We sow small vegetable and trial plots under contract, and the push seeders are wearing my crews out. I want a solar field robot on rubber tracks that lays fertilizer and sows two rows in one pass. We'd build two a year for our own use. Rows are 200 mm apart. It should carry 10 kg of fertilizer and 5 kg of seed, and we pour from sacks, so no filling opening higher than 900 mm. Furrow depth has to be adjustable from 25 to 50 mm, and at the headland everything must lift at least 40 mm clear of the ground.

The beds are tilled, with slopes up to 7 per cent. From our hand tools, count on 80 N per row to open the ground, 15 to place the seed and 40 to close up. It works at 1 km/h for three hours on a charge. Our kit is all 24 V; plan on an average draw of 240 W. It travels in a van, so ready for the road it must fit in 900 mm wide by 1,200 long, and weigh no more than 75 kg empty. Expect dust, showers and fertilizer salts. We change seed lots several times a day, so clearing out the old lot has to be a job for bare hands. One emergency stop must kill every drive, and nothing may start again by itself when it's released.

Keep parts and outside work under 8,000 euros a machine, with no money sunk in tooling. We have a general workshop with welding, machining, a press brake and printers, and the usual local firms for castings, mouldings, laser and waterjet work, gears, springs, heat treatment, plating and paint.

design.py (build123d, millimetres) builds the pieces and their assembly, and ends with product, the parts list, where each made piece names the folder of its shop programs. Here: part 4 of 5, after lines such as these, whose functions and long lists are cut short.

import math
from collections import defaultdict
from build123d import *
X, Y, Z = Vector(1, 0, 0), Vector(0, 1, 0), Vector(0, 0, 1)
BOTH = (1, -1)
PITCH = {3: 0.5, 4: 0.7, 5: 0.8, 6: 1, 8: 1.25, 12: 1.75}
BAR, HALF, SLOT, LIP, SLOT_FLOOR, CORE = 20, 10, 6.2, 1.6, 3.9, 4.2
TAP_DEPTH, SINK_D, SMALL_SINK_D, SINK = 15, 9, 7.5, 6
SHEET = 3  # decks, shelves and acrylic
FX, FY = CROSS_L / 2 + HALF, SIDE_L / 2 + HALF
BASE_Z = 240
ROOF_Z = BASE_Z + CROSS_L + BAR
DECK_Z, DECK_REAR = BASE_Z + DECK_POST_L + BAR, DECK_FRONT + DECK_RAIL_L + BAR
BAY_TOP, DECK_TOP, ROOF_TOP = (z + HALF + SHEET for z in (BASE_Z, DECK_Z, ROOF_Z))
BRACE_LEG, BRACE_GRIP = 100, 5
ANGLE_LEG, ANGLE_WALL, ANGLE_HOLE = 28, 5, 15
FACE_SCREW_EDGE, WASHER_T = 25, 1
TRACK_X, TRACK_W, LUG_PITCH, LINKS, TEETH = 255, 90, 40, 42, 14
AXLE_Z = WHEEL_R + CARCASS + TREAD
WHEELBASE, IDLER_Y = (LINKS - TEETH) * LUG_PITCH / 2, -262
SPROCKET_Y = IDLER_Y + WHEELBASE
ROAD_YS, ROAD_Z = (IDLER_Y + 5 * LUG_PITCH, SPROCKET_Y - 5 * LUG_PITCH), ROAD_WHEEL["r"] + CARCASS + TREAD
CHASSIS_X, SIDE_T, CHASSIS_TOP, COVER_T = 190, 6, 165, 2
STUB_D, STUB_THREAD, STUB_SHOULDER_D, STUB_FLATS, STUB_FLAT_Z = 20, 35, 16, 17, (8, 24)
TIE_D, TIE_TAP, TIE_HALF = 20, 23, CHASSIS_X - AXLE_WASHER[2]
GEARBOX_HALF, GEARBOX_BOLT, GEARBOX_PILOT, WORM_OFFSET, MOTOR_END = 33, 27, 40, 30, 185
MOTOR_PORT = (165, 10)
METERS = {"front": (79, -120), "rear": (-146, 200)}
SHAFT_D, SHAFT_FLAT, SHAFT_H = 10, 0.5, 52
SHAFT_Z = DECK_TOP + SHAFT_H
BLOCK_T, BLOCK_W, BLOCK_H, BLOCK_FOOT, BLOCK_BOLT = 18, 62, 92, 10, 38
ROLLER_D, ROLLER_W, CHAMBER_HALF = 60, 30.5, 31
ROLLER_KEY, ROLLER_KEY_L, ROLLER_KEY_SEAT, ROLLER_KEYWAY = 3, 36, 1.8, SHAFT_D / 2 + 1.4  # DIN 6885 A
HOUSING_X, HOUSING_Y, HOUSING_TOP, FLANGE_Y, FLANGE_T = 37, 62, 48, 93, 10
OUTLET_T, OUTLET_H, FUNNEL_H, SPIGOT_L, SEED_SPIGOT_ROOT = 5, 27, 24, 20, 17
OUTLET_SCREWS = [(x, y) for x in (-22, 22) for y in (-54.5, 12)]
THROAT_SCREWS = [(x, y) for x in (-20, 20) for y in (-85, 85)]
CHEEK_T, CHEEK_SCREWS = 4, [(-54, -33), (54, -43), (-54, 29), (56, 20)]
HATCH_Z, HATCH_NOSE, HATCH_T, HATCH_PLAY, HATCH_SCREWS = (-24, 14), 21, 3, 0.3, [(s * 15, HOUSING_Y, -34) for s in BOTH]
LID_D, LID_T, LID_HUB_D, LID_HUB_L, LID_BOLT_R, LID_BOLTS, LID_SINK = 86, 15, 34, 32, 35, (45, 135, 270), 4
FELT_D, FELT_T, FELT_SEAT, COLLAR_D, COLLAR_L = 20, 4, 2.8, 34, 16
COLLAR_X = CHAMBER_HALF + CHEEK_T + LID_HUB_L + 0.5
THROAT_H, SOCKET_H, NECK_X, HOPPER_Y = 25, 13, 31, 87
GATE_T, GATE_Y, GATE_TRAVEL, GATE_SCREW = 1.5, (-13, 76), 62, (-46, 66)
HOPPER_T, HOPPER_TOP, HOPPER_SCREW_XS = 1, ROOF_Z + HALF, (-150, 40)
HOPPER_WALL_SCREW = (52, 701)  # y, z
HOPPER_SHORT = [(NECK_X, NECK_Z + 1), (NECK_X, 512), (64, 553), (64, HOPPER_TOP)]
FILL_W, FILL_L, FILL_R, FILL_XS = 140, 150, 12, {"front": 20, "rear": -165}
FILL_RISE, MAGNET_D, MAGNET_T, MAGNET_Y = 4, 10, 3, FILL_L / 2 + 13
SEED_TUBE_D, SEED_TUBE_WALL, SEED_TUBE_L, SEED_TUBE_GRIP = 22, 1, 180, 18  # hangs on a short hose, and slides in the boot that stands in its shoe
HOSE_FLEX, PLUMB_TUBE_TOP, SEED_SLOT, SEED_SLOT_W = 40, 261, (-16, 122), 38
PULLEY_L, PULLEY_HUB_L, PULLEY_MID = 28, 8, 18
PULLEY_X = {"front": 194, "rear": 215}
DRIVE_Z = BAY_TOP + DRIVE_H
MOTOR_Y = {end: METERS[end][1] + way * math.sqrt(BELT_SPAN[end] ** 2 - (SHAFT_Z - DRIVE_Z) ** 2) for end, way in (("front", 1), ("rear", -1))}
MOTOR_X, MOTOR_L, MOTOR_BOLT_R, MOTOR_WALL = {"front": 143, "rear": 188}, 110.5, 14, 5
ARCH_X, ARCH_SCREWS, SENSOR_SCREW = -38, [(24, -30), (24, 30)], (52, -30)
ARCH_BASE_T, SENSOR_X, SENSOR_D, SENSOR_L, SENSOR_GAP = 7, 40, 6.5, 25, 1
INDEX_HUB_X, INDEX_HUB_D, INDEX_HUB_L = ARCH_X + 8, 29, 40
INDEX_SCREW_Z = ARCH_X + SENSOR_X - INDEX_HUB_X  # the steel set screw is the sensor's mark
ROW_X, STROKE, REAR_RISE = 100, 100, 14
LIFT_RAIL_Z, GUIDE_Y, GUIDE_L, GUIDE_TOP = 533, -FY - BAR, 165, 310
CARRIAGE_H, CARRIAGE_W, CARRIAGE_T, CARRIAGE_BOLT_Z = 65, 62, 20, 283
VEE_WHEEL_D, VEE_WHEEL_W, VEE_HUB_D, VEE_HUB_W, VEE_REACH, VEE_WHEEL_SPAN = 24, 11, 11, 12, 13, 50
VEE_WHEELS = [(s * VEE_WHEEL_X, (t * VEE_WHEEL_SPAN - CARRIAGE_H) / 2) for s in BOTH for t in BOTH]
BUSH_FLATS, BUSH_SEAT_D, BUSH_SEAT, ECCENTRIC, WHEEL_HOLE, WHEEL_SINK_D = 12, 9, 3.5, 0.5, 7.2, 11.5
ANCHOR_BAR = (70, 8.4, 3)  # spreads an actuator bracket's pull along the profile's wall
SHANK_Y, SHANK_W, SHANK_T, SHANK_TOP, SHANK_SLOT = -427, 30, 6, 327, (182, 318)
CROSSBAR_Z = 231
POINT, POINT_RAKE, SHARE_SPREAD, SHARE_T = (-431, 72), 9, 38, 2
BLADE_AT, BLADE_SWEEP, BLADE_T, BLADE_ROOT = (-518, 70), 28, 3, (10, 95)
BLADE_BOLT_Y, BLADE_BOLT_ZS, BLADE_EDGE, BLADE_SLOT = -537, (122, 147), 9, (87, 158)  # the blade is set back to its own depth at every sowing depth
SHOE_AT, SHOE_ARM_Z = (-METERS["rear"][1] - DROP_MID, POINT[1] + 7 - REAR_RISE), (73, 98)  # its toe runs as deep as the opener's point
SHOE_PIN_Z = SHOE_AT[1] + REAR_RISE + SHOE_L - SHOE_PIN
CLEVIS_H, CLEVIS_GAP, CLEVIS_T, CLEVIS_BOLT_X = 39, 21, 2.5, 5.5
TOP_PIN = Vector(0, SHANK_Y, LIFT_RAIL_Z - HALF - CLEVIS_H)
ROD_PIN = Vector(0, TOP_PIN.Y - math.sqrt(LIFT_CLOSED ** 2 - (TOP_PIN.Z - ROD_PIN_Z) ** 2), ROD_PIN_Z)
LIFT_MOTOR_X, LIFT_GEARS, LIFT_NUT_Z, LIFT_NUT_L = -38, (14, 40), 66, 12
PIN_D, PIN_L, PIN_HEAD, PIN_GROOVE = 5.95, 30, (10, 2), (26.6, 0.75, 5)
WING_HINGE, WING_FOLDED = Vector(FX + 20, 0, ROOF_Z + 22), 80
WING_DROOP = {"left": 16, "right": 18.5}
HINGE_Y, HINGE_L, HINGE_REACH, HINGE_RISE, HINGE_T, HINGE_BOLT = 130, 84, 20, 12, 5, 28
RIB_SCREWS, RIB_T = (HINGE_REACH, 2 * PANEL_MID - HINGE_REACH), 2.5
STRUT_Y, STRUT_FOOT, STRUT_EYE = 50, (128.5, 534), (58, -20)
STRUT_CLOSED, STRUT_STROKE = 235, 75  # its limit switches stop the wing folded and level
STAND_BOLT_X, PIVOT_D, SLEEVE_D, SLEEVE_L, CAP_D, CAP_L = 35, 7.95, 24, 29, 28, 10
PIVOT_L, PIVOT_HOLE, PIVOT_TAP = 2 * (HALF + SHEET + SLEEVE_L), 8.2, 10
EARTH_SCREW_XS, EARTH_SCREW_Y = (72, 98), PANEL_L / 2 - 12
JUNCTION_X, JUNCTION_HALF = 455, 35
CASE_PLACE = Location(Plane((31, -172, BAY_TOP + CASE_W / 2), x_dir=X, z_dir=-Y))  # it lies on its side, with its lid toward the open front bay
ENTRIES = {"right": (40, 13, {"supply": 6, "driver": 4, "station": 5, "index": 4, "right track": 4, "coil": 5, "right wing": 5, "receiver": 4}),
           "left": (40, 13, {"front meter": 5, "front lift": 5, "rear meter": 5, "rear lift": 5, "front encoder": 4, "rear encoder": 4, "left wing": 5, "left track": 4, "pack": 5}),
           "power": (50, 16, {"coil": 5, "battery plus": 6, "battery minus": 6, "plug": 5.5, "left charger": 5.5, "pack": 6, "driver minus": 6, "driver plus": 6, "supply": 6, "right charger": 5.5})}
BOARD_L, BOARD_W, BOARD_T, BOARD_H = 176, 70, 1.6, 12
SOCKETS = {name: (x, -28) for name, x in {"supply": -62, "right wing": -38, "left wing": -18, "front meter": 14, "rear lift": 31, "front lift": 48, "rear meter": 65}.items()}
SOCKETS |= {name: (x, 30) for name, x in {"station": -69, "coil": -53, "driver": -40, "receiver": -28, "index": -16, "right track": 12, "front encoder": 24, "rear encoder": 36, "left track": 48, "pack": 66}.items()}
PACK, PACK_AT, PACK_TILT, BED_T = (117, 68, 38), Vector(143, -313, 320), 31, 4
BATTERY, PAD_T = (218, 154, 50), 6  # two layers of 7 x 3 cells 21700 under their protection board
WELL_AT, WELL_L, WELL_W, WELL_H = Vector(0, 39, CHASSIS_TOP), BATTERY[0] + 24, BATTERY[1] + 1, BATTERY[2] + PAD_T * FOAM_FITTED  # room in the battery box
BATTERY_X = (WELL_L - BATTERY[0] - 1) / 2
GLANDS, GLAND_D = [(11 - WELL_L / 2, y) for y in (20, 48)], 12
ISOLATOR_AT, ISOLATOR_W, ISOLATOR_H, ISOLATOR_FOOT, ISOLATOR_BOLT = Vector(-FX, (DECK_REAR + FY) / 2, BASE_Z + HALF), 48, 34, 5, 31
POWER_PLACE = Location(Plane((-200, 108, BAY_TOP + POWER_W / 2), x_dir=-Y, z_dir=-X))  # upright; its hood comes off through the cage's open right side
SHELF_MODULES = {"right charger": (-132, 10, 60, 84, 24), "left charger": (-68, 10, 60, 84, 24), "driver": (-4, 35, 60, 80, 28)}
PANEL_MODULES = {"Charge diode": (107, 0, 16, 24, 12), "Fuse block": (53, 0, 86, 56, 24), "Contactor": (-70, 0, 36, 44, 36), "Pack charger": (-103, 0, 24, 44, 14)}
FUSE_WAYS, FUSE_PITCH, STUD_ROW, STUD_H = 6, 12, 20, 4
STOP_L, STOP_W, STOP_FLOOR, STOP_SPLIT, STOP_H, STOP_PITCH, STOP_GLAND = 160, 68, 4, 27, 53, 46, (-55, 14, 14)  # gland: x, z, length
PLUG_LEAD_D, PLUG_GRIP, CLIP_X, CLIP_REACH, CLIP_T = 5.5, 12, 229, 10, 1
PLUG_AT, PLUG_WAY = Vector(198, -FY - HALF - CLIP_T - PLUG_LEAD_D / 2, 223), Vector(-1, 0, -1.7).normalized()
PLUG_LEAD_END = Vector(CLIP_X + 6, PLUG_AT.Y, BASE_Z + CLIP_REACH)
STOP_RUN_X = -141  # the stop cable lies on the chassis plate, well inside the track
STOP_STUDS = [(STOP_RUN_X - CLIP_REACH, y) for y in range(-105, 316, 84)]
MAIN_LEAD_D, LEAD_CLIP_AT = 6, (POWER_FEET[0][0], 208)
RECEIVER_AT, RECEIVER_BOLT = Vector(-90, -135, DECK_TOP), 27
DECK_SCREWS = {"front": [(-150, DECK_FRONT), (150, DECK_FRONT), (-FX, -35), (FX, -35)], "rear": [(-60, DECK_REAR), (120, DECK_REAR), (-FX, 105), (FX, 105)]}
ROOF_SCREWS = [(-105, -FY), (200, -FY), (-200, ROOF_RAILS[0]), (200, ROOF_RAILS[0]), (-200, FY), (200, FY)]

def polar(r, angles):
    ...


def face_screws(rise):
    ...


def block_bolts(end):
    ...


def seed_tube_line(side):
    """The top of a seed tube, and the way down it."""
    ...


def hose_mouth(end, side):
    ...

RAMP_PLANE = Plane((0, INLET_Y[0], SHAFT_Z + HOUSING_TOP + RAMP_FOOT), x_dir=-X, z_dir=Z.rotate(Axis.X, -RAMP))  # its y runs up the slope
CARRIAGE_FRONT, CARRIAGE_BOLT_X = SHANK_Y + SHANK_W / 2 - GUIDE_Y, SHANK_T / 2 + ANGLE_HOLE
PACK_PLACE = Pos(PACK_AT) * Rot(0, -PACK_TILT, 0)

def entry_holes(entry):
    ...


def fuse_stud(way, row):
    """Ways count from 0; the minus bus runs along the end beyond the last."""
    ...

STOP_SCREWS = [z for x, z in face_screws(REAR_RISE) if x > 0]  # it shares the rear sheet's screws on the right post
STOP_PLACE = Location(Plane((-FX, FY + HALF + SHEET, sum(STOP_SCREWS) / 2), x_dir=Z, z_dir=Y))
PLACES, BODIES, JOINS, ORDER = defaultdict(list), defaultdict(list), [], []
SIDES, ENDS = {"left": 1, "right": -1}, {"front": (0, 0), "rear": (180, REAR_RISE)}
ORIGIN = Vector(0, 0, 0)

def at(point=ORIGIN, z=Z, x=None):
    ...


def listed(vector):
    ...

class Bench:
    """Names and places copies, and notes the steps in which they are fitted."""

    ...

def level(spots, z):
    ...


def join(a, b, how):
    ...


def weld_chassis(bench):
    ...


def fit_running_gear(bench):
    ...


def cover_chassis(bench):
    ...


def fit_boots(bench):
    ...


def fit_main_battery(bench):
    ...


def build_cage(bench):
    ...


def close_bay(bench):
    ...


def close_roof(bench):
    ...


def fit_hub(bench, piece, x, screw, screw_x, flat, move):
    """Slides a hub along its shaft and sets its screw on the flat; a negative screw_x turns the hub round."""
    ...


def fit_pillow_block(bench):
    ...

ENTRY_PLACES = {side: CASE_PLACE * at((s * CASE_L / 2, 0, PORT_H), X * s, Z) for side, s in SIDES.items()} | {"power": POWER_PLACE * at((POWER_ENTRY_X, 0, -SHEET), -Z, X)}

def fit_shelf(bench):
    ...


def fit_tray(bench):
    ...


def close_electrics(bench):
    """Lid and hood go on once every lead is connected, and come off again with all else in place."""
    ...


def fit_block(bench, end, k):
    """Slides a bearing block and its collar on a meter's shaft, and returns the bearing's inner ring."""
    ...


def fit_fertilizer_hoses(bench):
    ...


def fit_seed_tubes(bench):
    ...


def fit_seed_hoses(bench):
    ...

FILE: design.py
def build_meter(bench, end):
    x, y = METERS[end]
    flat = SHAFT_D / 2 - SHAFT_FLAT
    deck = bench.aside()
    meter, axis = deck.on(Pos(x, y, SHAFT_Z)), deck.on(Pos(0, y, SHAFT_Z))
    rotor = axis.on(body=f"{end} meter")
    housing = meter.fit("Meter housing")
    for spot in HATCH_SCREWS:
        join(meter.fit("Insert M4", at(spot, Y), Y * 10), housing, "press")
    join(*meter.put([meter.copy("Brush"), meter.copy("Brush back")], X * 75), "glue")  # the brush comes with its bristles set in resin
    meter.on(body=f"{end} gate").fit("Gate", Pos(0, 0, HOUSING_TOP - GATE_T), Z * 10)
    neck = meter.aside()
    join(neck.fit("Throat", Pos(0, 0, HOUSING_TOP)), neck.fit("Insert M4", at((*GATE_SCREW, HOUSING_TOP), -Z), -Z * 10), "press")  # knurled, and melted in
    meter.bring(f"{end} throat", neck, Z * 20)
    meter.screws("Tapping screw 4.2x19", level(THROAT_SCREWS, HOUSING_TOP), -Z, FLANGE_T)
    meter.screws("Thumb screw M4x8", level([GATE_SCREW], HOUSING_TOP), -Z, GATE_T)
    deck.fit(f"{end.title()} deck", Pos(0, 0, DECK_TOP - SHEET), -Z * 10)
    meter.fit("Meter outlet" if end == "front" else "Seed outlet", Pos(0, 0, -SHAFT_H - SHEET), -Z * 10)
    meter.screws("Tapping screw 4.2x19", level(OUTLET_SCREWS, -SHAFT_H), -Z, SHEET + OUTLET_T)
    spindle = rotor.aside()
    shaft = spindle.fit(f"{end.title()} shaft", at(ORIGIN, X, Z))
    spindle.fit("Wheel key", Pos(x, 0, SHAFT_D / 2 - ROLLER_KEY_SEAT), Z * 10)
    deck.bring(f"{end} spindle", spindle, X * 560)
    side, far = meter.on(at(X * CHAMBER_HALF, X, Y)), Z * (FX - x)
    side.fit("Meter cheek", Location(), far)
    side.screws("Tapping screw 4.2x13", level(CHEEK_SCREWS, CHEEK_T), Z)
    for s in (-1, 1):
        rotor.fit("Fluted wheel" if end == "front" else "Seed wheel", at(X * x, X * s, Z), X * (320 - x))
    side.fit("Felt ring", Pos(0, 0, ROLLER_W - CHAMBER_HALF), far)
    side.fit("Meter cover", Pos(0, 0, CHEEK_T), far)
    side.screws("Screw M4x16", level(polar(LID_BOLT_R, LID_BOLTS), CHEEK_T), Z, LID_T - LID_SINK)
    fit_hub(rotor, "Shaft collar", x + COLLAR_X, "Set screw M5x12", COLLAR_L / 2, flat, X * (220 - x))
    if end == "front":
        fit_hub(rotor, "Index hub", INDEX_HUB_X, "Set screw M5x10", INDEX_SCREW_Z, flat, -X * 270)
        arch = deck.on(Pos(ARCH_X, y, DECK_TOP))
        arch.fit("Sensor arch", Location(), -X * 310)
        arch.screws("Screw M3x10", level(ARCH_SCREWS, ARCH_BASE_T), Z)
        post = arch.fit("Sensor post", Pos(0, 0, ARCH_BASE_T), -Y * 40)
        arch.screws("Screw M3x16", level([SENSOR_SCREW], ARCH_BASE_T), Z, 5)
        join(arch.fit("Index sensor", at((SENSOR_X, -INDEX_HUB_D / 2 - SENSOR_GAP, SHAFT_H), -Y), -Y * 30), post, "glue")
        deck.fit("Receiver", Pos(RECEIVER_AT), -Y * 130)
        deck.screws("Screw M3x6", [RECEIVER_AT + Y * s * RECEIVER_BOLT for s in BOTH], Z, SHEET)
    join(fit_block(deck, end, 0), shaft, "press")
    fit_block(deck, end, 1)
    fit_hub(rotor, "Large pulley", PULLEY_X[end], "Set screw M4x10", PULLEY_HUB_L / 2, flat, X * 90)
    on_rail = [p for p in block_bolts(end) if abs(p[0]) == FX]
    for p in level(DECK_SCREWS[end] + on_rail, DECK_TOP - SHEET):
        bench.hammer_nuts([p], Z, Y if abs(p.X) == FX else X)
    bench.bring(f"{end} deck", deck, Z * 450)
    bench.screws("Button screw M5x8", level(DECK_SCREWS[end], DECK_TOP), Z)
    motor = Vector(PULLEY_X[end] + PULLEY_MID, MOTOR_Y[end], DRIVE_Z)
    bench.fit(f"{end.title()} belt", at(motor, X, Vector(motor.X, y, SHAFT_Z) - motor), in_place="threaded")  # through the deck's slot and the shelf's window, and over the free ends of both shafts
    fit_block(bench, end, 2)
    for p in level(on_rail, DECK_TOP + BLOCK_FOOT):
        bench.fit("Screw M5x18", at(p), Z * 24, X * math.copysign(30, p.X))
    if end == "rear":
        fit_pillow_block(bench)
        fit_seed_hoses(bench)
    else:
        fit_fertilizer_hoses(bench)


def fit_hatches(bench):
    """They go in last but for the main battery, and come out by hand with all else in place."""
    for x, y in METERS.values():
        meter = bench.on(Pos(x, y, SHAFT_Z))
        meter.fit("Meter hatch", Location(), Y * (HOUSING_Y - HATCH_NOSE + 10))
        meter.screws("Thumb screw M4x8", HATCH_SCREWS, Y, HATCH_T)


def fit_strut_stand(bench):
    for t in BOTH:
        spots = [(s * STAND_BOLT_X, STRUT_Y + t * HALF, DECK_Z) for s in BOTH]
        bench.hammer_nuts(spots, Y * t, X)
        bench.fit("Strut plate", at(Y * (STRUT_Y + t * HALF), Y * t, X * -t), Y * t * 10)
        bench.screws("Button screw M5x8", spots, Y * t, SHEET)


def fit_hoppers(bench):
    x, y = METERS["front"]
    tub = bench.on(Pos(x, y, 0)).aside()
    section = tub.on(at(ORIGIN, -Y, X))
    plates = [section.fit("Hopper end", Pos(0, 0, -HOPPER_Y))]
    walls = [section.fit(wall, Location(), Z * 10) for wall in ("Hopper long wall", "Hopper short wall")]
    plates.append(tub.fit("Hopper baffle", Location(RAMP_PLANE.offset(-HOPPER_T)), -Y * HOPPER_Y))
    plates.append(section.fit("Hopper end", Pos(0, 0, HOPPER_Y - HOPPER_T), Z * 10))
    JOINS.extend([wall, plate, "weld"] for wall in walls for plate in plates)  # TIG corner seams
    earth = Vector(HOPPER_SHORT[-1][0] - HOPPER_T, *HOPPER_WALL_SCREW)
    tub.screws("Button screw M5x6", [earth], X, HOPPER_T)
    tub.nuts("Thin nut M5", [earth], -X)
    rails = [([(x + u, y + s * HOPPER_Y, ROOF_Z) for u in HOPPER_SCREW_XS], Y * -s) for s in BOTH]
    for spots, way in rails:
        bench.hammer_nuts(spots, way, X)
    bench.bring("front hopper", tub, Z * 280)
    for spots, way in rails:
        bench.screws("Button screw M5x6", spots, way, HOPPER_T)
    tub = bench.on(Pos(*METERS["rear"], 0)).aside()
    join(tub.fit("Seed hopper"), tub.fit("Filling neck", Location(), Z * 10), "glue")
    bench.bring("rear hopper", tub, Z * 280)  # it stands in the throat's socket, and the roof holds it down
    bench.hammer_nuts(level(ROOF_SCREWS, ROOF_TOP - SHEET), Z, X)
    roof = bench.fit("Roof sheet", Pos(0, 0, ROOF_TOP - SHEET), Z * 10)
    bench.screws("Button screw M5x8", level(ROOF_SCREWS, ROOF_TOP), Z)
    for end, (turn, rise) in ENDS.items():
        opening = bench.on(Pos(FILL_XS[end], METERS[end][1], ROOF_TOP))
        cover = opening.aside()
        lid = cover.fit("Hopper lid")
        for s in BOTH:
            lower, upper = opening.fit("Magnet", Pos(0, s * MAGNET_Y, -MAGNET_T), Z * 10), cover.fit("Magnet", Pos(0, s * MAGNET_Y, 0), -Z * 15)
            JOINS.extend([[lower, roof, "glue"], [upper, lid, "glue"], [upper, lower, "magnet"]])
        opening.bring(f"{end} lid", cover, Z * 15)
        face = bench.on(Rot(0, 0, turn) * at(Y * (-FY - HALF), -Y, X))
        face.hammer_nuts(level(face_screws(rise), 0), Z, Y)
        face.fit(f"{end.title()} sheet", Location(), Z * 30)
        face.screws("Flanged screw M5x8", [p for p in level(face_screws(rise), SHEET) if end == "front" or p.X < 0], Z)


def fit_pin(bench, middle, way):
    head = middle + way * (CLEVIS_GAP / 2 + CLEVIS_T)
    pin = bench.fit("Clevis pin", at(head, -way), way * 35)
    join(bench.fit("E-clip", at(head - way * PIN_GROOVE[0], -way, Z), -Z * 12), pin, "snap")


def weld_tool(bench, end):
    tool = bench.aside()
    if end == "front":
        stem = tool.fit("Opener shank", at(X * -SHANK_T / 2, X, Y))
        for piece, t in (("Left share", 1), ("Right share", -1)):
            place = Pos(t * SHANK_T / 2, *POINT) * Rot(-POINT_RAKE, 0, 0) * Rot(0, 0, -t * SHARE_SPREAD) * at(ORIGIN, X * t, Y * t)
            join(tool.fit(piece, place, X * t * 10), stem, "weld")
    else:
        stem = tool.fit("Coverer shank", at(X * -SHANK_T / 2, X, Y))
        join(tool.fit("Seed shoe", Pos(0, *SHOE_AT), Y * 10), stem, "weld")
    return tool


def fit_blade(row, name, s):
    blade, out, bolts = row.aside(), X * s, [Vector(0, BLADE_BOLT_Y, z) for z in BLADE_BOLT_ZS]
    lug = blade.fit("Blade lug", at(out * (SHANK_T + BLADE_T) / 2 - X * BLADE_T / 2, X, Y))
    place = Pos(s * (SHANK_T / 2 + BLADE_T), *BLADE_AT) * Rot(0, 0, s * BLADE_SWEEP) * at(Y * (s - 1) * BLADE_T / 2, Y * -s, out)
    join(blade.fit("Covering blade", place, out * 10), lug, "weld")
    row.bring(f"{name} blade", blade, -Y * 80)
    row.washered("Screw M5x20", bolts, out, SHANK_T / 2 + BLADE_T)
    row.nuts("Lock nut M5", [p - out * SHANK_T / 2 for p in bolts], -out)


LIFT_PLACE = at(TOP_PIN, ROD_PIN - TOP_PIN, (ROD_PIN - TOP_PIN).cross(X))


def lift_bench(end):
    turn, rise = ENDS[end]
    return Bench(Pos(0, 0, rise) * Rot(0, 0, turn))


def guide_wheels(end, side):
    """The body of each of a carriage's wheels, and its middle from the carriage's row."""
    return {f"{end} {side} guide wheel {k}": Vector(x, GUIDE_Y, GUIDE_TOP + z - ECCENTRIC * (x > 0)) for k, (x, z) in enumerate(VEE_WHEELS, 1)}


def build_carriage(row, wheels):
    runner, middles = row.aside(), list(wheels.values())
    runner.fit("Carriage", Pos(0, GUIDE_Y + CARRIAGE_FRONT + CARRIAGE_T / 2, GUIDE_TOP))
    for x, z in VEE_WHEELS:
        runner.fit("Eccentric bush" if x > 0 else "Wheel bush", at((x, GUIDE_Y + CARRIAGE_FRONT + CARRIAGE_T, GUIDE_TOP + z), Y, -Z), Y * 10)
    runner.screws("Screw M6x35", middles, -Y, -CARRIAGE_FRONT - SINK, 10)
    for body, middle in wheels.items():
        runner.put([runner.copy("Guide wheel hub", at(middle, Y)), runner.copy("Guide wheel", at(middle, Y), body)], Y * 30)
    runner.nuts("Thin nut M6", [p + Y * VEE_HUB_W / 2 for p in middles], Y)
    return runner


def fit_lift(end):
    bench = lift_bench(end)
    rail, corners = bench.aside(), [(Vector(s * FX, -FY - HALF, LIFT_RAIL_Z + t * HALF), Z * t) for s in BOTH for t in BOTH]
    rail.fit("Lift rail", Pos(0, GUIDE_Y, LIFT_RAIL_Z) * Rot(0, 0, ENDS[end][0]) * at(ORIGIN, X, Y))  # the slot of both faces the front
    rail.fit("Anchor bar", at((0, GUIDE_Y, LIFT_RAIL_Z - HALF + LIP), Z, X), X * (FX + ANCHOR_BAR[0]))
    for corner, way in corners:  # the cross rail lies between two pairs of brackets
        rail.fit("Square nut M5", at(corner - Y * HALF - way * LIP, -way, X), X * math.copysign(BAR, corner.X))
        rail.fit("Angle bracket", at(corner, way, -Y), way * 10)
        rail.screws("Screw M5x10", [corner - Y * HALF], way, ANGLE_WALL, ANGLE_LEG)
    spots = [corner + way * ANGLE_HOLE for corner, way in corners]
    bench.hammer_nuts(spots, -Y, Z)
    bench.bring(f"{end} lift rail", rail, -Y * 30)
    bench.screws("Screw M5x10", spots, -Y, ANGLE_WALL, ANGLE_LEG)
    tool = bench.on(body=f"{end} tool")
    for name, s in SIDES.items():
        row, back = tool.on(Pos(s * ROW_X, 0, 0)), Vector(0, SHANK_Y + SHANK_W / 2, CARRIAGE_BOLT_Z)
        runner = build_carriage(row, guide_wheels(end, name))
        for t in BOTH:  # the shank is clamped between two brackets
            runner.fit("Angle bracket", at(back + X * t * SHANK_T / 2, -Y, X * t), -Y * 10)
            runner.screws("Button screw M5x16", [back + X * t * CARRIAGE_BOLT_X], -Y, ANGLE_WALL, ANGLE_LEG)
        row.bring(f"{end} {name} carriage", runner, Z * 70)
        row.bring(f"{end} {name} shank", weld_tool(row, end), *([-Y * 80] if end == "front" else [-Z * 60, -Y * 330]))
        row.screws("Screw M5x25", [back - Y * ANGLE_HOLE], X * -s, SHANK_T / 2 + ANGLE_WALL)
        row.nuts("Lock nut M5", [back - Y * ANGLE_HOLE + X * s * (SHANK_T / 2 + ANGLE_WALL)], X * s)
        if end == "rear":
            fit_blade(row, name, s)
    bar, corners = tool.aside(), [(Vector(s * (ROW_X - SHANK_T / 2), SHANK_Y, CROSSBAR_Z + HALF), X * s) for s in BOTH]
    bar.fit("Crossbar", at((0, SHANK_Y, CROSSBAR_Z), X, Y))
    bar.fit("Anchor bar", at((0, SHANK_Y, CROSSBAR_Z + HALF - LIP), -Z, X), X * (ROW_X + ANCHOR_BAR[0]))
    for corner, out in corners:
        bar.hammer_nuts([corner - out * ANGLE_HOLE], Z, X)
        bar.fit("Angle bracket", at(corner, Z, -out), Z * 10)
        bar.screws("Screw M5x10", [corner - out * ANGLE_HOLE], Z, ANGLE_WALL, ANGLE_LEG)
    tool.bring(f"{end} crossbar", bar, -Y * 40)
    for corner, out in corners:
        tool.screws("Screw M5x16", [corner - Z * HALF], out, SHANK_T)
        tool.screws("Screw M5x20", [corner + Z * ANGLE_HOLE], -out, ANGLE_WALL, ANGLE_LEG)
        tool.nuts("Lock nut M5", [corner + Z * ANGLE_HOLE + out * SHANK_T], out)
    for holder, pin, y, way in ((bench, TOP_PIN, GUIDE_Y, -Z), (tool, ROD_PIN, SHANK_Y, Z)):
        spots = [Vector(s * CLEVIS_BOLT_X, y, pin.Z) - way * CLEVIS_H for s in BOTH]
        holder.fit("Actuator bracket", at(pin, -way, Y), way * 20)
        holder.screws("Screw M5x8", spots, way, CLEVIS_T)
    actuator = bench.on(LIFT_PLACE, f"{end} lift body")
    parts = [actuator.copy(f"Lift {part}") for part in ("gearbox", "tube", "cap", "motor", "limit switches")]
    bench.put(parts + [actuator.copy("Lift screw", body=f"{end} lift screw"), actuator.copy("Lift rod", body=f"{end} lift rod")], -Y * 110)
    fit_pin(bench, TOP_PIN, X)
    fit_pin(tool, ROD_PIN, X)


WING_PLACE = {side: Pos(WING_HINGE) * Rot(0, droop, 0) for side, droop in WING_DROOP.items()}


def wing_bench(side):
    """The bench of one side, and the foot and the eye of its strut."""
    s = SIDES[side]
    foot = Vector(STRUT_FOOT[0], s * STRUT_Y, STRUT_FOOT[1])
    return Bench(Rot(0, 0, 90 - s * 90)), foot, (WING_PLACE[side] * Pos(STRUT_EYE[0], foot.Y, STRUT_EYE[1])).position


def fit_wing(side, s):
    bench, foot, eye = wing_bench(side)
    wing, bolts = bench.on(WING_PLACE[side], f"{side} wing"), [t * HINGE_Y + u * HINGE_BOLT for t in BOTH for u in BOTH]
    bench.hammer_nuts([(FX, y, ROOF_Z + HALF) for y in bolts], Z, Y)
    for t in BOTH:
        bench.put([bench.copy("Hinge base", Pos(WING_HINGE + Y * t * HINGE_Y)), wing.copy("Hinge flap", Pos(0, t * HINGE_Y, 0))], Z * 20)
    bench.screws("Screw M5x10", [(FX, y, ROOF_Z + HALF) for y in bolts], Z, HINGE_T)
    rim, glass, seal, *bonded = wing.put([wing.copy(part) for part in ("Panel frame", "Panel glass", "Panel seal", "Panel cells", "Junction box")], Z * 30)
    JOINS.extend([[rim, seal, "glue"], *([part, glass, "glue"] for part in (seal, *bonded))])  # as the panel's maker bonds them
    wing.screws("Screw M5x12", [(HINGE_REACH, y, HINGE_RISE) for y in bolts], -Z, HINGE_T)
    wing.screws("Screw M5x8", [(x, -s * EARTH_SCREW_Y, HINGE_RISE) for x in EARTH_SCREW_XS], -Z)
    rib = wing.on(Pos(0, foot.Y, 0)).aside()
    web = rib.fit("Rib web", Pos(0, 0, HINGE_RISE - RIB_T))
    for y in (CLEVIS_GAP / 2 + RIB_T, -CLEVIS_GAP / 2):  # TIG stitches, with a pin through both eyes
        join(rib.fit("Rib cheek", at(Y * y, -Y, X), -Z * 10), web, "weld")
    wing.bring(f"{side} rib", rib, -Z * 20)
    wing.screws("Screw M5x10", [(x, foot.Y, HINGE_RISE) for x in RIB_SCREWS], -Z, RIB_T)
    strut = bench.on(at(foot, eye - foot, Y.cross(eye - foot)))
    strut.put([strut.copy("Wing actuator", body=f"{side} strut"), strut.copy("Wing actuator rod", Pos(0, 0, (eye - foot).length - STRUT_CLOSED), f"{side} strut rod")], X * 40)
    fit_pin(bench.on(body=wing.body), eye, Y * -s)
    bench.fit("Pivot pin", at(foot, Y), Y * s * 58)
    for t in BOTH:
        way = Y * t
        bench.fit("Pivot sleeve", at(foot + way * (HALF + SHEET), way), way * 32)
        bench.fit("Pivot cap", at(foot + way * PIVOT_L / 2, way), way * 5)
        bench.screws("Screw M4x12", [foot + way * PIVOT_L / 2], way, CAP_L / 2)


def fit_stop_station(bench):
    station, switch = bench.on(STOP_PLACE), Pos(-STOP_PITCH, 0, STOP_H)
    station.fit("Stop station base", Location(), Z * 30)
    station.screws("Button screw M5x12", [X * (z - STOP_PLACE.position.Z) for z in STOP_SCREWS], Z, STOP_FLOOR)
    lid = station.aside()
    lid.put([lid.copy("Stop station lid"), lid.copy("Stop button", Pos(STOP_PITCH, 0, STOP_H)), lid.copy("Start button", Pos(0, 0, STOP_H))])
    lid.fit("Main switch", switch, -Z * 55)
    lid.fit("Switch nut", switch, Z * 30)
    station.bring("station lid", lid, Z * 30)


def fit_isolator(bench):
    bolts, seat = [ISOLATOR_AT + Y * s * ISOLATOR_BOLT for s in BOTH], Vector(*LEAD_CLIP_AT, BAY_TOP + SHEET)
    bench.hammer_nuts(bolts, Z, Y)
    bench.put([bench.copy("Battery isolator", Pos(ISOLATOR_AT)), bench.copy("Isolator knob", Pos(ISOLATOR_AT + Z * ISOLATOR_H))], -X * 50)
    bench.screws("Screw M5x10", bolts, Z, ISOLATOR_FOOT, ISOLATOR_H)
    for k, s in enumerate(BOTH):  # back to back, for the leads to and from it
        bench.fit("Lead clip", at(seat + Z * 2 * k * CLIP_T, Z, Y * s), Z * 20)
    bench.washered("Screw M5x20", [seat], Z, 4 * CLIP_T)
    bench.nuts("Lock nut M5", [seat - Z * 2 * SHEET], -Z)


def clip_stop_cable(bench):
    seats = level(STOP_STUDS, CHASSIS_TOP + COVER_T)
    bench.fit("P-clip", [at(p, Z, -Y) for p in seats], Z * 20)
    bench.fit("Washer M5", [at(p + Z * 2 * CLIP_T) for p in seats], Z * 20)
    bench.nuts("Lock nut M5", [p + Z * (2 * CLIP_T + WASHER_T) for p in seats], Z)


def fit_ties_and_inlet(bench):
    for rail, z, ys in (("Left base rail-1", BASE_Z, (-300, -160, -115)), ("Deck rail-1", DECK_Z, (-5, 25, 75))):
        for y in ys:
            join(bench.fit("Cable tie", at((FX, y, z), Y, X), in_place="tied"), rail, "tie")
    for k, post in enumerate(PLACES["Frame bar"], 1):
        x, y, _ = listed(post.position)
        if (abs(x), y) == (FX, -FY):
            join(bench.fit("Cable tie", at((x, y, 420), Z, X if x > 0 else -Y), in_place="tied"), f"Frame bar-{k}", "tie")
        for z in (400, 495) if (x, y) == (-FX, FY) else ():  # the stop cable's
            join(bench.fit("Cable tie", at((x, y, z), Z, -X), in_place="tied"), f"Frame bar-{k}", "tie")
    for brace, along in ((1, 0), (3, -25), (3, 22), (4, 5), (7, -22), (7, 28)):
        join(bench.fit("Cable tie", PLACES["Brace"][brace - 1] * at(Z * along, Z, -Y), in_place="tied"), f"Brace-{brace}", "tie")
    for along in (-30, 30):  # the stop cable's
        join(bench.fit("Cable tie", PLACES["Brace"][4] * at(Z * along, Z, X), in_place="tied"), "Brace-5", "tie")
    for x in (115, 190):
        join(bench.fit("Cable tie", at((x, GUIDE_Y, LIFT_RAIL_Z), X, -Z), in_place="tied"), "Lift rail-1", "tie")
    inlet, spot = bench.aside(), Vector(CLIP_X, -FY - HALF, BASE_Z)
    plug, tail = inlet.put([inlet.copy("Charging plug", at(PLUG_AT, PLUG_WAY, Y.cross(PLUG_WAY))), inlet.copy("Charging lead", Pos(PLUG_AT))])
    join(plug, tail, "solder")  # the cores, in the plug's brass cups
    join(inlet.fit("P-clip", at(spot, -Y, X), X * 15), tail, "clamp")
    bench.hammer_nuts([spot], -Y, X)
    bench.bring("charging inlet", inlet, -Y * 30)
    bench.washered("Button screw M5x8", [spot], -Y, 2 * CLIP_T)

def assemble():
    bench = Bench()
    weld_chassis(bench)
    cover_chassis(bench)
    fit_running_gear(bench)
    fit_boots(bench)
    build_cage(bench)
    fit_shelf(bench)
    fit_tray(bench)
    close_bay(bench)
    fit_strut_stand(bench)
    for end in ENDS:
        fit_lift(end)
    fit_seed_tubes(bench)
    for end in ENDS:
        build_meter(bench, end)
    close_roof(bench)
    for side, s in SIDES.items():
        fit_wing(side, s)
    fit_hoppers(bench)
    fit_stop_station(bench)
    fit_isolator(bench)
    clip_stop_cable(bench)
    fit_ties_and_inlet(bench)
    close_electrics(bench)
    fit_hatches(bench)
    fit_main_battery(bench)


# ---------------------------------------------------------------- motion

def hinge(name, on, moves, point, axis, **words):
    return {"name": name, "type": "hinge", "on": on, "moves": moves, "at": listed(point), "axis": listed(axis), **words}


def slide(name, on, moves, point, axis, travel, **words):
    return {**hinge(name, on, moves, point, axis, range=travel, **words), "type": "slide"}


def wings_at(angle):
    return {f"{side} wing": angle - droop for side, droop in WING_DROOP.items()}


def mechanism():
    joints, couples, loops, drives, stops = [], [], [], [], []
    for k, (side, s) in enumerate(SIDES.items(), 1):
        track = f"{side} track"
        joints.append(hinge(track, "frame", f"{side} sprocket", (s * TRACK_X, SPROCKET_Y, AXLE_Z), X))
        drives.append({"joint": track, "by": [f"Track gearmotor-{k}", f"Track gearmotor shaft-{k}"], "rated": 21, "peak": 35, "speed": 240})
        wheels = [(f"{side} idler", f"Idler-{k}", IDLER_Y, AXLE_Z)]
        wheels += [(f"{side} {end} road wheel", f"Road wheel-{2 * k - 1 + n}", ROAD_YS[n], ROAD_Z) for n, end in enumerate(ENDS)]
        for body, wheel, y, z in wheels:
            joints.append(hinge(body, "frame", body, (s * TRACK_X, y, z), X))
            couples.append({"follows": body, "drive": track, "between": [wheel, f"Sprocket-{k}"], "belt": f"Track-{k}"})
        bench, foot, eye = wing_bench(side)
        wing, strut, rod, out = f"{side} wing", f"{side} strut", f"{side} strut rod", round((eye - foot).length - STRUT_CLOSED, 2)
        joints += [hinge(wing, "frame", wing, bench.point(WING_HINGE), bench.way(Y), range=[-WING_DROOP[side], WING_FOLDED - WING_DROOP[side]]),
                   hinge(strut, "frame", strut, bench.point(foot), bench.way(Y)),
                   slide(rod, strut, rod, bench.point(eye), bench.way(eye - foot), [-out, STRUT_STROKE - out])]
        loops.append({"between": [rod, wing], "at": listed(bench.point(eye)), "axis": bench.way(Y)})
        drives.append({"joint": wing, "by": [f"Wing actuator-{k}", f"Wing actuator rod-{k}"], "rated": 14, "peak": 28, "speed": 5})  # 500 N on 29 mm folded and on 56 mm level
    for k, end in enumerate(ENDS, 1):
        bench, (x, y) = lift_bench(end), METERS[end]
        lift, tool, body, rod, screw = f"{end} lift", f"{end} tool", f"{end} lift body", f"{end} lift rod", f"{end} lift screw"
        top, pin, along = bench.point(TOP_PIN), bench.point(ROD_PIN), bench.way(ROD_PIN - TOP_PIN)
        joints += [slide(lift, "frame", tool, bench.point((0, GUIDE_Y, CARRIAGE_BOLT_Z)), -Z, [0, STROKE]),
                   hinge(f"{lift} swing", "frame", body, top, X),
                   slide(rod, body, rod, pin, along, [0, STROKE]),
                   hinge(screw, body, screw, top, along)]
        for n, side in enumerate(SIDES, 2 * k - 1):
            for wheel, middle in guide_wheels(end, side).items():
                joints.append(hinge(wheel, tool, wheel, bench.point(middle + X * SIDES[side] * ROW_X), Y))
                couples.append({"follows": wheel, "drive": lift, "between": [*BODIES[wheel], f"Guide shaft-{2 * n - (middle.X > 0)}"], "friction": True})
        couples.append({"follows": screw, "drive": rod, "ratio": -120, "between": [f"Lift screw-{k}", f"Lift rod-{k}"], "unit": True})
        loops.append({"between": [rod, tool], "at": listed(pin), "axis": listed(X)})
        drives.append({"joint": lift, "by": [f"Lift tube-{k}", f"Lift rod-{k}"], "rated": 750, "peak": 750, "speed": 10})
        meter, rotor, gate, clamp = f"{end} meter", f"{end} meter rotor", f"{end} gate", [f"Thumb screw M4x8-{k}", f"Gate-{k}"]
        joints += [hinge(meter, "frame", meter, (x, y, SHAFT_Z), X),
                   hinge(rotor, "frame", rotor, (MOTOR_X[end], MOTOR_Y[end], DRIVE_Z), X),
                   slide(gate, "frame", gate, (x, y, SHAFT_Z + HOUSING_TOP), X, [0, GATE_TRAVEL], holds_by=clamp)]
        couples.append({"follows": rotor, "drive": meter, "between": [f"Small pulley-{k}", f"Large pulley-{k}"], "belt": f"{end.title()} belt-1"})
        drives.append({"joint": meter, "by": [f"Meter gearbox-{k}", f"Meter motor shaft-{k}"], "rated": 2.9, "peak": 6, "speed": 330})
        stops += [{"joint": gate, "at": value, "between": clamp} for value in (0, GATE_TRAVEL)]
    (top, down), shoe = seed_tube_line(1), hose_mouth("rear", 1)
    joints += [hinge("seed tube", "frame", "seed tube", Y * shoe.Y + top - down * HOSE_FLEX / 2, Y, flexes="Rear left hose-1"),
               slide("seed boot", "seed tube", "seed boot", Y * shoe.Y + top + down * SEED_TUBE_L, down, [0, STROKE])]  # follows the rear lift, whose limit switches end its travel
    loops.append({"between": ["seed boot", "rear tool"], "at": listed(shoe + Z * SHOE_PIN_Z), "axis": listed(Y)})
    return {"joints": joints, "couples": couples, "loops": loops, "drives": drives, "stops": stops}


# ---------------------------------------------------------------- wiring

def lead(d, finish, *corners):
    """A cable along straight runs with rounded corners; a corner is a point, or (body, point)."""
    stops = [(c[0], Vector(c[1])) if isinstance(c, tuple) and isinstance(c[0], str) else ("frame", Vector(c)) for c in corners]
    ways = [(b - a).normalized() for (_, a), (_, b) in zip(stops, stops[1:])]
    runs = [(b - a).length * (0.9 if k in (0, len(ways) - 1) else 0.48) for k, ((_, a), (_, b)) in enumerate(zip(stops, stops[1:]))]
    through = [[stops[0][0], listed(stops[0][1]), listed(ways[0])]]
    for k, (body, p) in enumerate(stops[1:-1]):
        bend = min(runs[k], runs[k + 1], 6 * d)
        through += [[body, listed(p - ways[k] * bend), listed(ways[k])], [body, listed(p + ways[k + 1] * bend), listed(ways[k + 1])]]
    return {"d": d, "finish": finish, "through": through + [[stops[-1][0], listed(stops[-1][1]), listed(ways[-1])]]}


def placed(place, *points):
    return [(place * Pos(p)).position for p in points]


def through_entry(entry, cable, *depths):
    return placed(ENTRY_PLACES[entry], *((*entry_holes(entry)[cable], z) for z in depths))


def from_board(socket, arch, reach):
    entry = "left" if socket in ENTRIES["left"][2] else "right"
    return placed(CASE_PLACE, *((*SOCKETS[socket], z) for z in (BOARD_H + BOARD_T, arch))) + through_entry(entry, socket, -20, reach)


def terminal(module, u, v, arch, foot=0):
    x, y, _, _, height = PANEL_MODULES[module]
    return placed(POWER_PLACE, *((x + u, y + v, z) for z in (arch, height + foot)))


def stud(way, row, arch):
    return terminal("Fuse block", *fuse_stud(way, row), arch, STUD_H)


def into_hood(cable, reach, end):
    return through_entry("power", cable, reach, end[0].X - ENTRY_PLACES["power"].position.X) + end


def into_module(name, u, reach):
    """Into a potted module's rear end, or with a negative reach into its front end."""
    x, y, _, length, _ = SHELF_MODULES[name]
    return [Vector(x + u, y + math.copysign(length / 2, reach) + v, BAY_TOP + 14) for v in (reach, 0)]


def into_meter_motor(end, v, reach):
    return [Vector(MOTOR_X[end] - MOTOR_L - 4.5 - u, MOTOR_Y[end] + v, DRIVE_Z + 7) for u in (reach, 0)]


def into_track_motor(s, u, top):
    x, z = s * (MOTOR_PORT[0] + u), AXLE_Z + WORM_OFFSET
    return [Vector(x, MOTOR_PORT[1], top), Vector(x, MOTOR_PORT[1], z), Vector(x, SPROCKET_Y - MOTOR_END, z)]


def from_battery(gland, top):  # without the plug and the folded slack that lets the box down to the ground
    x, y = GLANDS[gland]
    return [WELL_AT + p for p in [(BATTERY_X - BATTERY[0] / 2, y - 40, 8 - WELL_H), (x, y, 8 - WELL_H), (x, y, top - WELL_AT.Z)]]


def into_isolator(k):
    """Through the lower (0) or upper (1) clip on the power panel's foot."""
    x, z, stud_y = LEAD_CLIP_AT[0] - BOTH[k] * CLIP_REACH, BAY_TOP + SHEET + (2 * k + 1) * CLIP_T + MAIN_LEAD_D / 2, ISOLATOR_AT.Y - BOTH[k] * 12
    return [Vector(x, LEAD_CLIP_AT[1] - 42, z), Vector(x, stud_y, z), Vector(ISOLATOR_AT.X + ISOLATOR_W / 2, stud_y, z)]


def into_lift(end):
    return [(f"{end} lift body", lift_bench(end).on(LIFT_PLACE).point((LIFT_MOTOR_X - x, 0, 27))) for x in (55, 30)]


def into_strut(side):
    bench, foot, eye = wing_bench(side)
    return [(f"{side} strut", bench.point(foot + (eye - foot).normalized() * 36) - Y * y) for y in (38, 14)]


def from_panel(side, way, shift=0):
    """Out of the junction box toward way along y, and under the panel to its hinge."""
    wing = wing_bench(side)[0].on(WING_PLACE[side])
    run = ((JUNCTION_X, JUNCTION_HALF, 24), (JUNCTION_X, 215 - shift, 24), (75, 215 - shift, 24), (50, 215 - shift, -22))
    return [(f"{side} wing", wing.point((x - shift, way * SIDES[side] * y, z))) for x, y, z in run]


def harness():
    black, red = "black rubber", "#c8202a plastic"
    foot, head, post, brace, front = BASE_Z + HALF, ROOF_Z - HALF, FX - HALF, BRACE_LEG + 18, HALF - FY
    under_base, under_deck, behind_rail = BASE_Z - HALF - PLUG_LEAD_D / 2, DECK_Z - HALF - 2.5, GUIDE_Y + HALF + 2.5
    gland_x, gland_z, _ = STOP_GLAND
    on_plate, before_post = CHASSIS_TOP + COVER_T + CLIP_T + PLUG_LEAD_D / 2, FY - HALF - 2.7

    def down_right_post(shift):
        return [(-240, -215 - shift, 725 + shift), (-240, -340 - shift, 720 + shift), (3 - post, -FY - shift, 640), (3 - post, -FY - shift, foot + brace - 3), (brace - post - 12 + shift, -FY - shift, foot + 12 - shift), (-150 + 2 * shift, -300, foot + 6)]

    return [
        # Solar panels and charging
        lead(4, red, *from_panel("right", -1), *down_right_post(2.2), *into_module("right charger", -12, -60)),
        lead(4, black, *from_panel("right", -1, 6), *down_right_post(-2.2), *into_module("right charger", -20, -60)),
        lead(4, red, *from_panel("left", -1), (FX, -205, head - 14), (FX, front + brace - 8, head - 8), (FX, front + 3, head - brace + 3), (FX, front + 3, foot + brace - 3),
             (FX, front + brace - 16, foot + 16), (236, -232, foot + 8), (232, -112, foot + 6), *into_module("left charger", 12, -80)),
        lead(5, black, *from_panel("left", 1), (280, 330, 700), (276, 378, 604), (FX, 418, 532), (FX, 405, 478), (248, 385, 440), (218, 378, 404), (190, 345, 385),
             (200, 275, 340), (FX, 185, under_deck), (FX, -40, under_deck), (215, -25, 345), (20, -40, 335), (-40, -80, 325), *into_module("left charger", 20, -40)),
        lead(5.5, black, *into_module("right charger", -6, 15)[::-1], *into_hood("right charger", 50, stud(1, 1, 60))),
        lead(5.5, black, *into_module("left charger", -20, 45)[::-1], *into_hood("left charger", 60, stud(2, 1, 54))),
        lead(PLUG_LEAD_D, black, PLUG_LEAD_END, PLUG_LEAD_END + X * 18, PLUG_LEAD_END + (25, -10, -45), (FX, -330, under_base), (FX, -85, under_base), (150, -85, 212), (-125, -10, 222),
             (-140, 100, 220), *into_hood("plug", 40, terminal("Charge diode", 0, -6, 56))),
        lead(6, red, *placed(PACK_PLACE, (PACK[0] / 2, 20, 12)), (215, -290, 375), (236, -250, 335), (228, -235, 270), (205, -100, 262), (-15, -95, 262), (-70, -80, 290), (-100, -20, 285),
             *into_hood("pack", 65, terminal("Pack charger", 0, -12, 46))),
        # Drive rail
        lead(MAIN_LEAD_D, red, *from_battery(0, 212), (-135, 115, 212), (-150, 135, 262), *into_isolator(1)),
        lead(MAIN_LEAD_D, red, *into_isolator(0)[::-1], (-150, 155, 285), *into_hood("battery plus", 50, stud(3, -1, 50))),
        lead(6, black, *from_battery(1, 212), (-95, 130, 212), *into_hood("battery minus", 80, stud(6, -1, 46))),
        lead(6, red, *stud(3, 1, 52)[::-1], *terminal("Contactor", 8, 14, 60)),
        lead(4, red, *stud(5, -1, 52)[::-1], *terminal("Contactor", 0, -17, 50)),
        lead(3, red, *stud(0, 1, 38)[::-1], *terminal("Charge diode", 0, 6, 38)),
        lead(2.5, red, *stud(4, 1, 40)[::-1], *placed(POWER_PLACE, (25, 34, 40), (-25, 34, 40)), *terminal("Pack charger", -5, 16, 38)),
        lead(2.5, black, *stud(6, 1, 38)[::-1], *placed(POWER_PLACE, (-30, 28, 38)), *terminal("Pack charger", 5, 16, 40)),
        lead(6, red, *into_module("driver", -22, 45)[::-1], *into_hood("driver plus", 90, terminal("Contactor", 8, -14, 58))),
        lead(6, black, *into_module("driver", -12, 55)[::-1], *into_hood("driver minus", 85, stud(6, 0, 48))),
        lead(9, black, *into_module("driver", 23, 45)[::-1], (25, 120, 200), *into_track_motor(1, -3, 205)),
        lead(9, black, *into_module("driver", 10, 45)[::-1], (0, 120, 195), *into_track_motor(-1, -3, 200)),
        # Control supply and stop circuit
        lead(6, black, *from_board("supply", 46, 35), (-135, -65, 300), *into_hood("supply", 40, stud(5, 1, 48))),
        lead(5, black, *from_board("coil", 46, 20), (-125, -60, 320), *into_hood("coil", 80, terminal("Contactor", -8, 0, 52))),
        lead(5, black, *from_board("pack", 38, 50), (225, -245, 345), (205, -280, 380), *placed(PACK_PLACE, (PACK[0] / 2, 24, 24))),
        lead(5, black, *from_board("station", 26, 55), (STOP_RUN_X, -160, 280), (STOP_RUN_X, -145, on_plate), (STOP_RUN_X, before_post, on_plate),
             (STOP_RUN_X, before_post, foot + BRACE_LEG - post - STOP_RUN_X), (-FX, before_post, foot + BRACE_LEG + HALF), (-FX, before_post, 545), (-190, 345, 570), (-205, 390, 570),
             *placed(STOP_PLACE, (gland_x, 75, gland_z), (gland_x, 0, gland_z), (-15, 0, gland_z))),
        lead(2, red, *placed(STOP_PLACE, (-15, 10, gland_z + 6), (-STOP_PITCH, 10, gland_z + 6), (-STOP_PITCH, 10, STOP_H - SHEET - 22))),
        lead(2, red, *placed(STOP_PLACE, (-STOP_PITCH, -10, STOP_H - SHEET - 22), (-STOP_PITCH, -10, gland_z), (-25, -22, gland_z), (STOP_PITCH, -22, gland_z), (STOP_PITCH, -12, gland_z))),
        # Small drives
        lead(5, black, *from_board("right wing", 40, 30), (-95, -100, 345), (-90, 12, 360), (-90, 12, 565), *into_strut("right")),
        lead(5, black, *from_board("left wing", 50, 20), (155, -100, 330), (45, 10, 355), (45, 10, 480), (90, -8, 572), *into_strut("left")),
        lead(5, black, *from_board("front lift", 42, 60), (240, -335, 320), (245, -345, 515), (225, behind_rail, LIFT_RAIL_Z), (90, behind_rail, LIFT_RAIL_Z), (75, -345, 455), *into_lift("front")),
        lead(5, black, *from_board("rear lift", 32, 20), (175, -170, 285), (150, -100, 220), (135, 300, 220), (0, 310, 270), *into_lift("rear")),
        lead(5, black, *from_board("front meter", 52, 25), (155, -100, 305), (0, -85, 295), *into_meter_motor("front", -4, 25)),
        lead(5, black, *from_board("rear meter", 28, 35), (170, -95, 310), (50, -60, 305), (50, -10, 300), *into_meter_motor("rear", -4, 25)),
        # Sensors and signals
        lead(4, black, *from_board("front encoder", 38, 20), (155, -120, 290), (-5, -100, 290), *into_meter_motor("front", 4, 35)),
        lead(4, black, *from_board("rear encoder", 38, 20), (170, -95, 320), (40, -80, 320), (35, -10, 300), *into_meter_motor("rear", 4, 35)),
        lead(4, black, *from_board("left track", 32, 25), (165, -165, 300), (135, -125, 200), *into_track_motor(1, 6, 185)),
        lead(4, black, *from_board("right track", 54, 15), (-95, -165, 285), (-140, -110, 200), *into_track_motor(-1, 6, 185)),
        lead(4, black, *from_board("driver", 40, 20), (-95, -125, 280), *into_module("driver", -20, -55)),
        lead(4, black, *from_board("receiver", 30, 25), (-110, -105, 340), (-110, -8, 340), (-110, -8, 400), (-100, -70, 400), RECEIVER_AT + (-10, 21, 15)),
        lead(4, black, *from_board("index", 48, 20), (-75, -100, 340), (-58, -8, 350), (-58, -8, 395), (-58, -185, 390),
             *placed(Pos(ARCH_X + SENSOR_X, METERS["front"][1] - INDEX_HUB_D / 2 - SENSOR_GAP - SENSOR_L, SHAFT_Z), (0, -28, -40), (0, -24, 0), ORIGIN))]


# ---------------------------------------------------------------- bill of materials

ANODISED = "#1d1e20 metal"


def made(material, finish, *names, **words):
    return {name: {"folder": name.lower().replace(" ", "_"), "material": material, "finish": finish, **words} for name in names}


def unit(bought, material, finish, grams, **words):
    return {"bought": bought, "material": material, "finish": finish, "grams": grams, **words}


def thread(d, start, way, length, male=False):
    return {"male": male, "d": d, "pitch": PITCH[d], "from": listed(start), "to": listed(Vector(start) + way * length)}


def made_pieces():
    black, white, gold = "#1b1c1e paint", "#e9ebea plastic", "#a8924e metal"
    return {
        **made("aluminium 6063-T6", ANODISED, "Frame bar", "Left base rail", "Right base rail", "End rail", "Bearer", "Roof rail", "Deck rail", "Deck post", "Stub post", "Guide rail", "Stay"),
        **made("aluminium 6063-T6", "aluminium", "Lift rail", "Crossbar", "Brace", "Seed tube"),
        **made("acrylic", "#bdb7a9 plastic", "Front sheet"),
        **made("acrylic", "#c9c8b8 plastic", "Roof sheet"),
        **made("acrylic", "clear", "Rear sheet"),
        **made("aluminium 5052-H32", "aluminium", "Front deck", "Rear deck", "Motor shelf", "Front tray", "Strut plate", "Rib web", "Rib cheek", "Meter cheek", "Power panel"),
        **made("aluminium 5052-H32", "#3a3c3c paint", "Chassis plate", "Skid plate"),
        **made("aluminium 6061-T6", ANODISED, "Pillar", "Bearing carrier", "Carriage"),
        **made("aluminium 7075-T6", ANODISED, "Sprocket hub"),
        **made("aluminium 6061-T6", black, "Side plate", "Jack lug", "Side beam", "Cross tube", "Middle cross tube"),
        **made("steel C45", "blackened steel", "Stub axle", threads=[thread(12, Z * -STUB_THREAD, Z, STUB_THREAD - 3, male=True)]),
        **made("aluminium 6061-T6", ANODISED, "Tie bar", threads=[thread(12, Z * s * TIE_HALF, Z * -s, TIE_TAP) for s in BOTH]),
        **made("steel C45", "blackened steel", "Front shaft", "Rear shaft", "Lock collar"),
        **made("stainless steel 303", "stainless steel", "Bearing spacer", "Drive bush", "Jackshaft", "Clevis pin", "Pivot pin"),
        **made("HDPE", "#232424 plastic", "Sprocket", "Idler", "Road wheel"),
        **made("acetal (POM)", "#232424 plastic", "Shaft collar", "Pivot cap"),
        **made("acetal (POM)", white, "Meter cover", "Fluted wheel", "Seed wheel", "Index hub"),
        **made("acetal (POM)", "#aaa592 plastic", "Pivot sleeve"),
        **made("stainless steel 304", "stainless steel", "Hopper end", "Hopper long wall", "Hopper short wall", "Hopper baffle", "Gate"),
        **made("PETG", white, "Meter housing", "Meter hatch", "Meter outlet", "Seed outlet", "Pulley stand", "Bearing block", "Middle bearing block", "Sensor arch", "Front motor mount", "Rear motor mount"),
        **made("PETG", "#dcd8bc plastic", "Sensor post", "Hopper lid"),
        **made("PETG", "#9a917c plastic", "Throat"),
        **made("PETG", "clear", "Seed hopper", "Filling neck"),
        **made("PETG", "#1b1c1e plastic", "Pack cradle", "Battery box", "Hose boot", "Left seed boot", "Right seed boot"),
        **made("PETG", "#3f6f96 clear", "Control case", "Case lid"),
        **made("PETG", "#8b8d8c plastic", "Power hood"),
        **made("structural steel S355", gold, "Opener shank", "Coverer shank", "Covering blade", "Blade lug", "Seed shoe", "Anchor bar"),
        **made("wear steel 450 HB", "#c8bd96 metal", "Left share", "Right share"),
        **made("FR4", "green", "Controller board"),
    }


def standard_pieces():
    standards = {"Screw": "ISO4762", "Button screw": "ISO7380", "Countersunk screw": "ISO10642", "Set screw": "ISO4026", "Tapping screw": "TAPPING", "Jack bolt": "ISO4017", "Lock nut": "ISO7040", "Nut": "ISO4032", "Thin nut": "ISO4035", "Washer": "ISO7089"}
    pieces = {"E-clip": {"bought": "DIN6799 5"}, "Insert M4": {"bought": "INSERT M4x6"}, "Clinch nut M5": {"bought": "CLINCH M5"}, "Clinch stud M5x12": {"bought": "STUD M5x12"},
              "Magnet": {"bought": f"MAGNET {MAGNET_D}x{MAGNET_T}"}}
    for name in PLACES:
        kind, _, size = name.rpartition(" ")
        if kind in standards:
            dark = kind in ("Button screw", "Countersunk screw", "Set screw") or size in ("M4x12", "M4x16", "M5x8", "M5x18", "M5x25", "M5x35", "M6x16", "M6x30", "M6x35", "M6")
            pieces[name] = {"bought": f"{standards[kind]} {size}", "finish": "blackened steel" if dark else "zinc steel"}
    for name in ("Button screw M5x6", "Thin nut M5"):  # the fertilizer touches them
        pieces[name]["finish"] = "stainless steel"
    return pieces | {f"Bearing {size} {part} ring": {"bought": f"BEARING {size}", "finish": "blackened steel"} for size in (6201, 6000, 608) for part in ("inner", "outer")}
